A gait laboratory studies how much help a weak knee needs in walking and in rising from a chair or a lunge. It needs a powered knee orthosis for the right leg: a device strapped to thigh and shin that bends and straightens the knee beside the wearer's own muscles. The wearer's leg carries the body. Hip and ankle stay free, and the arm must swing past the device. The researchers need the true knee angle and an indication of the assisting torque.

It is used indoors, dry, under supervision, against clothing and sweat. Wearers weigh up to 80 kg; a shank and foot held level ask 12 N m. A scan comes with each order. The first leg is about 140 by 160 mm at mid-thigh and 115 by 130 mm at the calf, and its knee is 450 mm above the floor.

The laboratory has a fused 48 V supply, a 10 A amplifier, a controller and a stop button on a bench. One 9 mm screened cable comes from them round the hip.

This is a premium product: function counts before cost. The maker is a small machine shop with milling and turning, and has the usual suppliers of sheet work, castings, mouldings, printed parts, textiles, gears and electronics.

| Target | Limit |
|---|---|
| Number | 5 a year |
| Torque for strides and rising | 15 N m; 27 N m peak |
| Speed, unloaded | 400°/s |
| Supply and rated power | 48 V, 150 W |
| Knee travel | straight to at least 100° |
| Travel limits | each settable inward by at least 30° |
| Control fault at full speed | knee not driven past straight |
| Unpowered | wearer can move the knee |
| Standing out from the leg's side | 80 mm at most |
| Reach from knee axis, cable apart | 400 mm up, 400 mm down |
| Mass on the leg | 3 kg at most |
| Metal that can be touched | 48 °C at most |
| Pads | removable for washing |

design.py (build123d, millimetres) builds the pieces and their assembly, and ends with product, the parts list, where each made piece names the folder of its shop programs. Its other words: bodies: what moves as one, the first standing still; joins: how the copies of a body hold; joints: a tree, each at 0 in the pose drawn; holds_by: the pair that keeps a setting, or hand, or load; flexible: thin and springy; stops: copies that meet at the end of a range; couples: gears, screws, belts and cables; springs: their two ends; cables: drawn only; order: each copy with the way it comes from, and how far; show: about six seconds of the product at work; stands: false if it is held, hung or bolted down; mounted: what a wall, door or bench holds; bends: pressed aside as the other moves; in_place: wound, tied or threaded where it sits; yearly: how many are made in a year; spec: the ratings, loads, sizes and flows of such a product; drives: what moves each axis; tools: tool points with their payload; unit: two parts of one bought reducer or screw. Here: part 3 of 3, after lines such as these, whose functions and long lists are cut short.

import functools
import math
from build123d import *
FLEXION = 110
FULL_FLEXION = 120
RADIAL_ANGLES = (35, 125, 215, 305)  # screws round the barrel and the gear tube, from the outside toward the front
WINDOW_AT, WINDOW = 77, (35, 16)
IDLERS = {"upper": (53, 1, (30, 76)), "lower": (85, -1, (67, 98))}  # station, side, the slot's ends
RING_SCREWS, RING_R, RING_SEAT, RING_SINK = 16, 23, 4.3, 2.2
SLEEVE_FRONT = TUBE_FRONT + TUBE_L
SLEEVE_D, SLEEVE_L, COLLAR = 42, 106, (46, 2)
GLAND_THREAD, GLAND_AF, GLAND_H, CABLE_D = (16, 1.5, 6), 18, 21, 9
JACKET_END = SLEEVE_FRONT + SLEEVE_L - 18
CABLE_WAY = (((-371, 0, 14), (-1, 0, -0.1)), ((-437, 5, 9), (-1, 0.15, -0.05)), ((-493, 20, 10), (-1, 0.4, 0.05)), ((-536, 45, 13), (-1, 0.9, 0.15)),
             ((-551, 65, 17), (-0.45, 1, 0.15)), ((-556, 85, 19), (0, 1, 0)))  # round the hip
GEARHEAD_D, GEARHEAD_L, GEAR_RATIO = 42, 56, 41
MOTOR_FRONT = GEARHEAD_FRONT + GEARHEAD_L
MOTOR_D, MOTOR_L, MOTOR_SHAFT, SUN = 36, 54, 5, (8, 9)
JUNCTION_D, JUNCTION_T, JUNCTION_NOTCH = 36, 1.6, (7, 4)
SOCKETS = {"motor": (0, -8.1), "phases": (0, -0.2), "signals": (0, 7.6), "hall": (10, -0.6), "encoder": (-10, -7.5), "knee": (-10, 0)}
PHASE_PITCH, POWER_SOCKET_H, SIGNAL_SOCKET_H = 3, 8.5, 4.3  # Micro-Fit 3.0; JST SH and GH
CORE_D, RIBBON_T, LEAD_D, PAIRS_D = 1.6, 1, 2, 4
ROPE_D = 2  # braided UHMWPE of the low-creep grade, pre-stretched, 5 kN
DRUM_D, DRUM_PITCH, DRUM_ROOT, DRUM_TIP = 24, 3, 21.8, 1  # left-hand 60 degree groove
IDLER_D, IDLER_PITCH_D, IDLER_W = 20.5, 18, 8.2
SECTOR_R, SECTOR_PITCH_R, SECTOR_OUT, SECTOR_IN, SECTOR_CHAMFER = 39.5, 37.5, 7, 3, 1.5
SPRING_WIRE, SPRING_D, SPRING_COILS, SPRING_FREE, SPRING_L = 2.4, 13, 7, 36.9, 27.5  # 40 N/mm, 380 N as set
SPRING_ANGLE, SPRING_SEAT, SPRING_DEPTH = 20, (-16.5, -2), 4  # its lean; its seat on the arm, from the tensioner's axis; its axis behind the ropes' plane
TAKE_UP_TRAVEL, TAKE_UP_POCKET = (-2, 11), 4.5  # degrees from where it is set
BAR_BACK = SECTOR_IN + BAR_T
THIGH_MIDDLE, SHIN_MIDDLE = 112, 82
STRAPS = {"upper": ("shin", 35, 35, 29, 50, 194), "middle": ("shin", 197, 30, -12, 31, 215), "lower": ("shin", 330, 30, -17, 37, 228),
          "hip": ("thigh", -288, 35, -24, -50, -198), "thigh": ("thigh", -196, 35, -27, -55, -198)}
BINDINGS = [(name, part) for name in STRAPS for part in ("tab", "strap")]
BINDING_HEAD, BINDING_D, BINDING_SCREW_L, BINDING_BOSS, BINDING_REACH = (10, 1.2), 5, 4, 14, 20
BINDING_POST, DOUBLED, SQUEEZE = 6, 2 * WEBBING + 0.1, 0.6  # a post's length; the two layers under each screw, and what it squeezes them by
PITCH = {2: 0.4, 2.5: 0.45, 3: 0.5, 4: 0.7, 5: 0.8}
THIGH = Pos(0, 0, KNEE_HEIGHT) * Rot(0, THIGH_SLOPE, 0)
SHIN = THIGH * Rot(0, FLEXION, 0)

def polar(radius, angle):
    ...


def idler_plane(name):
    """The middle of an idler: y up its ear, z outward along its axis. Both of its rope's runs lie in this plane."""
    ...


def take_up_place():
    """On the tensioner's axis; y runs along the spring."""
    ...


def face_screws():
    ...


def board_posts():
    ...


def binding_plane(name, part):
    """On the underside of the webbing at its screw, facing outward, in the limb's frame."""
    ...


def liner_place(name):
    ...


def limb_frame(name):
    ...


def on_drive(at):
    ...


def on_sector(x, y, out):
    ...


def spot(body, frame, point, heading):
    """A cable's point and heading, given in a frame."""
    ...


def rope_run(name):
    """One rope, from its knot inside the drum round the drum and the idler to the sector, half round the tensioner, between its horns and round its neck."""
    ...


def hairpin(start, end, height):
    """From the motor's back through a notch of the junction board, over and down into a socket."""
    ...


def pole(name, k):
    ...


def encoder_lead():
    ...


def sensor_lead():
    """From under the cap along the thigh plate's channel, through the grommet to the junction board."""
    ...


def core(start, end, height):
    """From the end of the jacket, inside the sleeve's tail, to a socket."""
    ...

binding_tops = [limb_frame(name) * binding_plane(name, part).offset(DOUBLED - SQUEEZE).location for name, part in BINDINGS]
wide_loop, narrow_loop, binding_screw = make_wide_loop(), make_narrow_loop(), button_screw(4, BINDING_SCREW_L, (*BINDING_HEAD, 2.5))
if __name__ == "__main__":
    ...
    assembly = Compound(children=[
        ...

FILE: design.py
        *[at * binding_screw for at in binding_tops[6:]],  # Black binding screw
    ])

GEAR_MOTOR = "planetary gear motor, brushless 36 mm, 48 V, 150 W, 0.16 N m, 8700 rpm, Hall sensors, winding thermistor, encoder 1024 lines, gearbox 42 mm, 41 to 1, 18 N m, 700 N radial"
BRIGHT, STAINLESS, CLOTH = "aluminium", "stainless steel", "#1c1b1b fabric"
ROPE_RATIO, IDLER_RATIO = 2 * SECTOR_PITCH_R / DRUM_D, 2 * SECTOR_PITCH_R / IDLER_PITCH_D


def made(name, material, finish, **more):
    return {name: {"folder": name.lower().replace(" ", "_").replace("-", "_"), "material": material, "finish": finish, **more}}


def tapped(d, start, end):
    return {"male": False, "d": d, "pitch": PITCH[d], "from": list(start), "to": list(end)}


def copies(name, count):
    return [f"{name}-{k + 1}" for k in range(count)]


def point(frame, x=0, y=0, z=0):
    return [round(v, 3) for v in (frame * Pos(x, y, z)).position]


def toward(frame, x, y, z):
    return [round(v, 5) for v in (frame * Pos(x, y, z)).position - frame.position]


def put(names, frame, way, travel, **more):
    return {"put": names if isinstance(names, list) else [names], "from": toward(frame, *way), "travel": travel, **more}


DRIVE, TAKE_UP = on_drive(0), on_sector(0, 0, 0) * take_up_place()
EARS = [THIGH * idler_plane(name).location for name in IDLERS]
HIP, KNEE, OUTSIDE, INSIDE = (-1, 0, 0), (1, 0, 0), (0, -1, 0), (0, 1, 0)
LOOPS = {"upper": "Wide loop-1", "middle": "Narrow loop-1", "lower": "Narrow loop-2", "hip": "Wide loop-2", "thigh": "Wide loop-3"}


def strap_steps(limb_name):
    steps = []
    for k, (name, part) in enumerate(BINDINGS):
        if STRAPS[name][0] == limb_name:
            at = limb_frame(name) * binding_plane(name, part).location
            steps.append(put(f"{part.title()} post-{k // 2 + 1}", at, (0, 0, -1), 45))
            if part == "tab":
                steps.append(put(LOOPS[name], at, (0, 0, 1), 30))
                band = f"{name.title()} tab-1"
            else:
                band = f"@{name} strap"
                steps.append({"group": band[1:], "steps": [{"put": [f"{name.title()} strap-1"]}, put(f"{name.title()} hook tape-1", limb_frame(name), KNEE, 40)]})
            steps += [{"put": [band], "in_place": "threaded"}, put([*copies("Binding screw", 6), *copies("Black binding screw", 4)][k], at, (0, 0, 1), 15)]
    return steps


product = {
    "name": "Powered knee orthosis",
    "yearly": 5,
    "pieces": {
        **made("Joint head", "aluminium 7075-T6", "#8c8378 anodised aluminium"),
        **made("Flange", "aluminium 6061-T6", BRIGHT),
        **made("Gear tube", "aluminium 6061-T6", "#4a4442 anodised aluminium"),
        **made("Motor sleeve", "aluminium 6061-T6", BRIGHT),
        **made("Thigh plate", "aluminium 7075-T6", "#2b2a28 anodised aluminium"),
        **made("Drum", "aluminium 7075-T6", "#2b2a28 anodised aluminium"),
        **made("Idler", "stainless steel 303", STAINLESS),
        **made("Idler sleeve", "bearing steel 100Cr6", "ground steel"),
        **made("Sector", "aluminium 7075-T6", BRIGHT),
        **made("Rope clamp", "aluminium 7075-T6", BRIGHT),
        **made("Tensioner", "stainless steel 303", STAINLESS),
        **made("Take-up arm", "alloy steel 42CrMo4", "zinc steel"),
        **made("Take-up spring", "spring steel", "zinc steel"),
        **made("Stop block", "aluminium 7075-T6", BRIGHT),
        **made("Stop collar", "stainless steel 303", STAINLESS),
        **made("Shin bar", "aluminium 7075-T6", BRIGHT),
        **made("Knee axle", "stainless steel 303", STAINLESS),
        **made("Axle spacer", "stainless steel 303", STAINLESS),
        **made("End washer", "stainless steel 303", "blackened steel"),
        **made("Stop buffer", "TPU", "black rubber"),
        **made("Rope keeper", "PA12", "black plastic"),
        **made("Sensor board", "FR4", "green"),
        **made("Sensor cap", "PA12", "black plastic"),
        **made("Junction board", "FR4", "green"),
        **made("Thigh shell", "PA12", "#35312f plastic"),
        **made("Shin shell", "PA12", "#4b443e plastic"),
        **made("Thigh anchor", "stainless steel 304", STAINLESS),
        **made("Shin anchor", "stainless steel 304", STAINLESS),
        **made("Thigh liner", "felt", CLOTH),
        **made("Calf liner", "felt", CLOTH),
        **made("Fibula pad", "felt", CLOTH),
        **{key: entry for name, part in BINDINGS for key, entry in made(f"{name.title()} {part}", "fabric", CLOTH).items()},
        **{key: entry for name in STRAPS for key, entry in made(f"{name.title()} hook tape", "fabric", CLOTH).items()},
        **{f"{name} loop": {"bought": f"welded rectangular strap loop for {width} mm webbing, 3 mm wire, stainless", "material": "stainless steel 304", "finish": STAINLESS, "grams": grams}
           for name, width, grams in (("Wide", STRAPS["upper"][2], 5.3), ("Narrow", STRAPS["middle"][2], 4.8))},
        "Gearhead housing": {"bought": GEAR_MOTOR, "material": "steel", "finish": "steel", "grams": 215, "threads": [tapped(4, at, at + Vector(0, 0, 9)) for at in face_screws()]},
        "Gearhead output": {"bought": GEAR_MOTOR, "material": "steel", "finish": "bright steel", "grams": 165},
        "Motor stator": {"bought": GEAR_MOTOR, "material": "steel", "finish": "blackened steel", "grams": 240,
                         "threads": [tapped(2.5, at + Vector(0, 0, MOTOR_L), at + Vector(0, 0, MOTOR_L - 6)) for at in board_posts()]},
        "Motor rotor": {"bought": GEAR_MOTOR, "material": "steel", "finish": "bright steel", "grams": 75},
        "Motor encoder": {"bought": GEAR_MOTOR, "material": "PBT-GF30", "finish": "black plastic", "grams": 12},
        "Key": {"bought": "parallel key DIN6885 A 4 x 4 x 16, steel C45", "material": "steel C45", "finish": "bright steel", "grams": 1.9},
        "Cable gland": {"bought": "brass cable gland M16 x 1.5, cable 5 to 9 mm, IP68", "material": "brass", "finish": "nickel-plated", "grams": 26,
                        "threads": [{"male": True, "d": GLAND_THREAD[0], "pitch": GLAND_THREAD[1], "from": [0, 0, 0], "to": [0, 0, -GLAND_THREAD[2]]}]},
        **{f"Nose bearing {part}": {"bought": "BEARING 6900"} for part in ("outer", "inner")},
        "Knee bush": {"bought": "flanged composite bush 10 x 12 x 7, flange 18", "material": "mild steel strip with sintered bronze and PTFE lining", "finish": "tin-plated steel", "grams": 2.87},
        "Thrust washer": {"bought": "plain bearing thrust washer 8 x 15 x 0.5, self-lubricating polymer", "material": "PA6", "finish": "dark grey plastic", "grams": 0.1},
        **{name: {"bought": "drawn cup needle bearing HK0808, 8 x 12 x 8", "material": "bearing steel 100Cr6", "finish": "bright steel", "grams": 1.4} for name in ("Needle cup", "Needles")},
        "Stop pin": {"bought": "hardened dowel pin 8 m6 x 18, steel, ISO 8734", "material": "hardened steel, 60 HRC", "finish": "ground steel", "grams": 7.1},
        **{name: {"bought": "ISO2338 4x10"} for name in ("Sector dowel", "Plate dowel")},
        "Stop screw": {"bought": "ISO4762 M4x10", "finish": "zinc steel"},  # class 12.9, zinc flake
        "Tensioner screw": {"bought": "ISO10642 M5x30 class 10.9", "finish": "zinc steel"},  # zinc flake
        "Sensor magnet": {"bought": "MAGNET 6x2.5"},
        "Board spacer": {"bought": "round spacer M2.5 x 10, bore 2.7, outside 5, nylon", "material": "PA6", "finish": "white plastic", "grams": 0.2},
        **{f"{name} edge padding": {"bought": "foam rubber strip with loop backing on self-adhesive hook tape, 4 thick together, EPDM, by the metre, trimmed to the rim", "material": "foam", "finish": "black rubber", "grams": grams} for name, grams in (("Thigh", 16), ("Shin", 14))},
        **{f"{part.title()} post": {"bought": f"binding post M4 x {BINDING_POST}, head 10, stainless", "material": "stainless steel 303", "finish": STAINLESS, "grams": 1,
                                    "threads": [tapped(4, (0, 0, BINDING_POST), (0, 0, -0.6))]} for part in ("tab", "strap")},
        **{name: {"bought": "binding screw M4 x 4, head 10, stainless", "material": "stainless steel 303", "finish": finish, "grams": 1,
                  "threads": [{**tapped(4, (0, 0, 0), (0, 0, -BINDING_SCREW_L)), "male": True}]} for name, finish in (("Binding screw", STAINLESS), ("Black binding screw", "blackened steel"))},
        "Grommet": {"bought": "rubber grommet for a 5 mm hole, 5 x 3, 1.5 mm panel", "material": "rubber", "finish": "black rubber", "grams": 0.2},
        "Cable tie": {"bought": "cable tie 3.6 x 140, nylon, 180 N", "material": "pa66", "finish": "natural white nylon", "grams": 0.3, "flexible": True},
        **{name: {"bought": size, "finish": STAINLESS} for name, size in {
            "Board screw": "ISO4762 M2.5x16", "Gearhead screw": "ISO10642 M4x14", "Flange screw": "ISO4762 M2x8", "Head screw": "ISO7380 M4x8", "Sleeve screw": "ISO7380 M2.5x6",
            "Idler screw": "ISO10642 M5x20", "Sector screw": "ISO10642 M4x12", "Clamp screw": "ISO7380 M3x12", "Axle screw": "ISO7380 M4x10",
            "Sensor screw": "ISO4762 M2x8", "Keeper screw": "ISO4762 M2x8", "Plate screw": "ISO10642 M4x12", "Thigh screw": "ISO7380 M4x12", "Shin screw": "ISO7380 M4x8"}.items()},
    },
    "bodies": {
        "thigh": ["Joint head-1"],
        "shin": ["Sector-1", "Shin bar-1", "Sector dowel-1", *copies("Sector screw", 2), *copies("Stop block", 2), *copies("Stop screw", 4), "Take-up spring-1", *copies("Rope clamp", 2), *copies("Clamp screw", 4),
                 "Axle spacer-1", "Knee axle-1", "Sensor magnet-1", "End washer-1", "Axle screw-1",
                 "Shin shell-1", "Shin anchor-1", *copies("Shin screw", 3), "Shin edge padding-1", "Calf liner-1", "Fibula pad-1", *[f"{name} hook tape-1" for name in ("Upper", "Middle", "Lower")],
                 *[f"{name.title()} {part}-1" for name, part in BINDINGS[:6]], "Wide loop-1", *copies("Narrow loop", 2), *copies("Tab post", 3), *copies("Strap post", 3), *copies("Binding screw", 6)],
        "take-up": ["Take-up arm-1", "Tensioner-1", "Tensioner screw-1"],
        "drum": ["Drum-1", "Key-1", "Gearhead output-1", "Nose bearing inner-1"],
        "rotor": ["Motor rotor-1"],
        "upper idler": ["Idler-1", "Needle cup-1"],
        "lower idler": ["Idler-2", "Needle cup-2"],
    },
    "joins": [
        ["Nose bearing inner-1", "Drum-1", "press"],
        *[[f"Knee bush-{k}", "Joint head-1", "press"] for k in (1, 2)],
        *[[f"{name.title()} hook tape-1", f"{name.title()} strap-1", "sew"] for name in STRAPS],
        *[[loop_name, f"{name.title()} tab-1", "linked"] for name, loop_name in LOOPS.items()],
        ["Shin bar-1", "Shin shell-1", "press"],
        *[[f"Needle cup-{k}", f"Idler-{k}", "press"] for k in (1, 2)],
        *[[f"Plate dowel-{k}", "Joint head-1", "press"] for k in (1, 2)],
        ["Stop pin-1", "Joint head-1", "press"], ["Stop buffer-1", "Stop pin-1", "press"], ["Stop collar-1", "Stop pin-1", "press"],
        ["Sector dowel-1", "Sector-1", "press"], ["Sensor magnet-1", "Knee axle-1", "glue"],
        # the anchors are bonded, and so is the edge padding's hook tape; the padding peels off it for washing
        # the liners stick on hook dots and peel off for washing and to bare the screws
        *[[f"{name}-1", "Thigh shell-1", "glue"] for name in ("Thigh anchor", "Thigh edge padding", "Thigh liner")],
        *[[f"{name}-1", "Shin shell-1", "glue"] for name in ("Shin anchor", "Shin edge padding", "Calf liner", "Fibula pad")],
    ],
    "joints": [
        {"name": "knee", "type": "hinge", "on": "thigh", "moves": "shin", "at": point(THIGH), "axis": [0, 1, 0], "range": [-FLEXION, FULL_FLEXION - FLEXION]},
        # the ropes hold it against its spring
        {"name": "take-up", "type": "hinge", "on": "shin", "moves": "take-up", "at": point(TAKE_UP, z=-BAR_BACK), "axis": toward(TAKE_UP, 0, 0, 1), "range": list(TAKE_UP_TRAVEL), "holds_by": "load"},
        {"name": "drum", "type": "hinge", "on": "thigh", "moves": "drum", "at": point(DRIVE, z=WINDOW_AT), "axis": toward(DRIVE, 0, 0, 1)},
        {"name": "rotor", "type": "hinge", "on": "thigh", "moves": "rotor", "at": point(DRIVE, z=MOTOR_FRONT + MOTOR_L / 2), "axis": toward(DRIVE, 0, 0, 1)},
        *[{"name": f"{name} idler", "type": "hinge", "on": "thigh", "moves": f"{name} idler", "at": point(at), "axis": toward(at, 0, 0, -1)} for name, at in zip(IDLERS, EARS)],
    ],
    "stops": [*[{"joint": "knee", "at": at, "between": [block, "Stop collar-1"]} for at, block in zip((-FLEXION, FULL_FLEXION - FLEXION), copies("Stop block", 2))],
              *[{"joint": "take-up", "at": at, "between": ["Take-up arm-1", "Shin bar-1"]} for at in TAKE_UP_TRAVEL]],

    "bends": [["Stop buffer-1", block] for block in copies("Stop block", 2)],
    "springs": [{"copy": "Take-up spring-1", "from": ["take-up", point(TAKE_UP, *SPRING_SEAT, -SPRING_DEPTH)], "to": ["shin", point(TAKE_UP, SPRING_SEAT[0], SPRING_SEAT[1] + SPRING_L, -SPRING_DEPTH)]}],
    "couples": [
        {"follows": "drum", "drive": "knee", "ratio": ROPE_RATIO, "cable": True},
        {"follows": "rotor", "drive": "drum", "ratio": GEAR_RATIO, "between": ["Motor rotor-1", "Gearhead output-1"], "unit": True},
    ],
    "drives": [{"joint": "knee", "by": ["Motor stator-1", "Motor rotor-1"], "rated": 15, "peak": 27, "speed": 400, "brake": False}],
    "tools": [{"on": "Shin shell-1", "at": point(SHIN, STRAPS["lower"][1], SHIN_MIDDLE, 0), "payload_kg": 3.8}],
    # Supply, servo amplifier, controller, braking resistor and stop button are off the leg; one screened cable brings all that follows.
    # 48 V: fused supply to the four-quadrant amplifier (10 A), whose supply the stop button cuts. Its three phases, 3 A rated and 5.5 A peak, run in
    #   0.5 mm2 cores to J5 of the junction board, and from J6 to the motor. There is no brake and no fan: the motor's heat leaves
    #   through gearhead and gear tube. The full 15 N m is for strides and for rising; as the winding's thermistor warms, the amplifier
    #   folds the current back, so that the tube stays under 48 C (about 10 N m for good).
    # The controller keeps inside the range that the stop blocks are set to, and slows to 100 degrees a second in the last 10 degrees before each stop.
    #   It corrects the knee sensor's angle for the shells' give, from the torque signal and a calibration on each wearer.
    # 5 V: from the controller, fused at 0.5 A, 0.23 A drawn, to J1; it feeds the Hall sensors (J2), the encoder (J3), the knee sensor (J4) and the line driver.
    # Inputs: three Hall lines and the thermistor (J2 to J1) to the amplifier; the encoder's A and B and the knee sensor's pulse width as RS-422 pairs to the controller.
    "cables": [
        *[{"d": ROPE_D, "finish": "white plastic", "through": rope_run(name)} for name in IDLERS],
        {"d": CABLE_D, "finish": "#3a3533 rubber", "through": [
            *[spot("thigh", on_drive(at), (0, 0), (0, 0, 1)) for at in (JACKET_END, SLEEVE_FRONT + SLEEVE_L + GLAND_H + 2)], *[spot("thigh", THIGH, *at) for at in CABLE_WAY]]},
        *[{"d": CORE_D, "finish": f"{colour} plastic", "through": way} for k, colour in enumerate(("red", "black", "white"), -1) for way in (
            core((2 * k, -1.5), pole("phases", k), POWER_SOCKET_H), hairpin((JUNCTION_D / 2 - 1.4, 2 * k), pole("motor", k), POWER_SOCKET_H))],
        {"d": PAIRS_D, "finish": "grey plastic", "through": core((0, 2), SOCKETS["signals"], SIGNAL_SOCKET_H)},
        {"d": RIBBON_T, "finish": "grey plastic", "through": hairpin((JUNCTION_D / 2 - 3.1, 2.6), SOCKETS["hall"], SIGNAL_SOCKET_H)},
        {"d": RIBBON_T, "finish": "grey plastic", "through": encoder_lead()},
        {"d": LEAD_D, "finish": "black plastic", "through": sensor_lead()},
    ],
    "order": [
        {"group": "motor unit", "steps": [
            {"put": ["Gearhead housing-1", "Gearhead output-1", "Motor stator-1", "Motor rotor-1", "Motor encoder-1"]},
            put("Key-1", THIGH, OUTSIDE, 15),
            put("Gear tube-1", THIGH, KNEE, 110),
            put(copies("Gearhead screw", 4), THIGH, KNEE, 30),
            put(copies("Board spacer", 2), THIGH, HIP, 20),
            put("Junction board-1", THIGH, HIP, 20),
            put(copies("Board screw", 2), THIGH, HIP, 30),
            {"put": ["Cable tie-1"], "in_place": "tied"},
            put("Motor sleeve-1", THIGH, HIP, 90),
            put("Grommet-1", THIGH, INSIDE, 10),
            *[put(f"Sleeve screw-{k + 1}", DRIVE, polar(1, a), 15) for k, a in enumerate(RADIAL_ANGLES)],
            put("Cable gland-1", THIGH, HIP, 15),
            put("Flange-1", THIGH, KNEE, 35),
            put(copies("Flange screw", RING_SCREWS), THIGH, KNEE, 25),
            {"group": "drum", "steps": [{"put": ["Drum-1"]}, put(["Nose bearing outer-1", "Nose bearing inner-1"], THIGH, KNEE, 15)]},
            put("@drum", THIGH, KNEE, 35),
            # the ropes, knotted in the drum before, are wound on here; the keeper slides over them, and their eyes are led out through the ears' slots as the unit goes into the head
            put("Rope keeper-1", THIGH, KNEE, 60),
            put(copies("Keeper screw", 2), THIGH, KNEE, 60)]},
        {"group": "sector", "steps": [
            {"put": ["Shin bar-1"]},
            put("Take-up arm-1", THIGH, OUTSIDE, 20),
            put("Take-up spring-1", THIGH, OUTSIDE, 20),  # shortened in a spring clamp, with the arm at its forward stop
            {"group": "dowelled sector", "steps": [{"put": ["Sector-1"]}, put("Sector dowel-1", THIGH, INSIDE, 15)]},
            put("@dowelled sector", THIGH, OUTSIDE, 20),
            put(copies("Sector screw", 2), THIGH, INSIDE, 20),
            put(copies("Stop block", 2), THIGH, INSIDE, 20),
            put(copies("Stop screw", 4), THIGH, INSIDE, 20)]},
        {"put": ["Joint head-1"]},
        put("Knee bush-1", THIGH, OUTSIDE, 20),
        put("Knee bush-2", THIGH, INSIDE, 20),
        put("Stop buffer-1", THIGH, (0, 0, 1), 40),
        put("Stop collar-1", THIGH, (0, 0, 1), 40),
        put("Stop pin-1", THIGH, INSIDE, 30),
        put(copies("Plate dowel", 2), THIGH, INSIDE, 15),
        put("@motor unit", THIGH, HIP, 70),
        *[put(f"Head screw-{k + 1}", DRIVE, polar(1, a), 15) for k, a in enumerate(RADIAL_ANGLES)],
        *[step for k, at in enumerate(EARS, 1) for step in (
            {"group": f"idler {k}", "steps": [{"put": [f"Idler-{k}"]}, put([f"Needle cup-{k}", f"Needles-{k}"], at, (0, 0, 1), 15), put(f"Idler sleeve-{k}", at, (0, 0, 1), 15),
                                              put(f"Thrust washer-{2 * k - 1}", at, (0, 0, 1), 10), put(f"Thrust washer-{2 * k}", at, (0, 0, -1), 10)]},
            put(f"@idler {k}", at, (0, 1, 0), 30),
            put(f"Idler screw-{k}", at, (0, 0, 1), 30))],
        put("@sector", THIGH, (1, 0, -0.6), 90),
        put("Knee axle-1", THIGH, INSIDE, 50),
        put("Axle spacer-1", THIGH, OUTSIDE, 25),
        put("End washer-1", THIGH, OUTSIDE, 10),
        put("Axle screw-1", THIGH, OUTSIDE, 20),
        put("Sensor magnet-1", THIGH, INSIDE, 15),
        # both eyes are slipped over the tensioner's hexagon here, and the upper rope is laid in its channel
        put(["Tensioner-1", *copies("Rope clamp", 2)], THIGH, OUTSIDE, 25),
        put(["Tensioner screw-1", *copies("Clamp screw", 4)], THIGH, OUTSIDE, 30),
        put("Sensor board-1", THIGH, INSIDE, 15),
        put("Sensor cap-1", THIGH, INSIDE, 15),
        put(copies("Sensor screw", 2), THIGH, INSIDE, 15),
        put("Thigh plate-1", THIGH, INSIDE, 15),
        put(copies("Plate screw", 4), THIGH, INSIDE, 20),
        put("Thigh shell-1", THIGH, INSIDE, 60),
        put("Thigh anchor-1", THIGH, INSIDE, 25),
        put(copies("Thigh screw", 4), THIGH, INSIDE, 25),
        put("Shin shell-1", THIGH, INSIDE, 30),
        *[{"put": names, "path": [toward(SHIN, 0, 60, 0), toward(SHIN, 0, 0, 90)]} for names in (["Shin anchor-1"], copies("Shin screw", 3))],
        {"put": ["Thigh edge padding-1", "Shin edge padding-1"], "in_place": "wound"},  # laid along the rims from the roll
        *strap_steps("shin"),
        *strap_steps("thigh"),
        put("Thigh liner-1", THIGH * liner_place("thigh"), (0, 0, -1), 12),
        put("Calf liner-1", SHIN * liner_place("calf"), (0, 0, -1), 12),
        put("Fibula pad-1", SHIN * liner_place("fibula"), (0, 0, -1), 12),
    ],
    "show": [{"move": {"knee": angle - FLEXION, **{f"{name} idler": (angle - FLEXION) * IDLER_RATIO for name in IDLERS}}, "seconds": seconds}
             for angle, seconds in ((6, 1.6), (62, 0.6), (7, 0.6), (62, 0.6), (7, 0.6), (114, 1.6), (FLEXION, 0.4))],
    "stands": False,
    "mounted": ["Thigh shell-1"],  # it is worn: the straps hold it on the wearer's thigh
    "spec": {"grams": 2550, "volts": 48, "watts": 150, "loads": [{"joint": "knee", "newton_metres": 27}]},
}
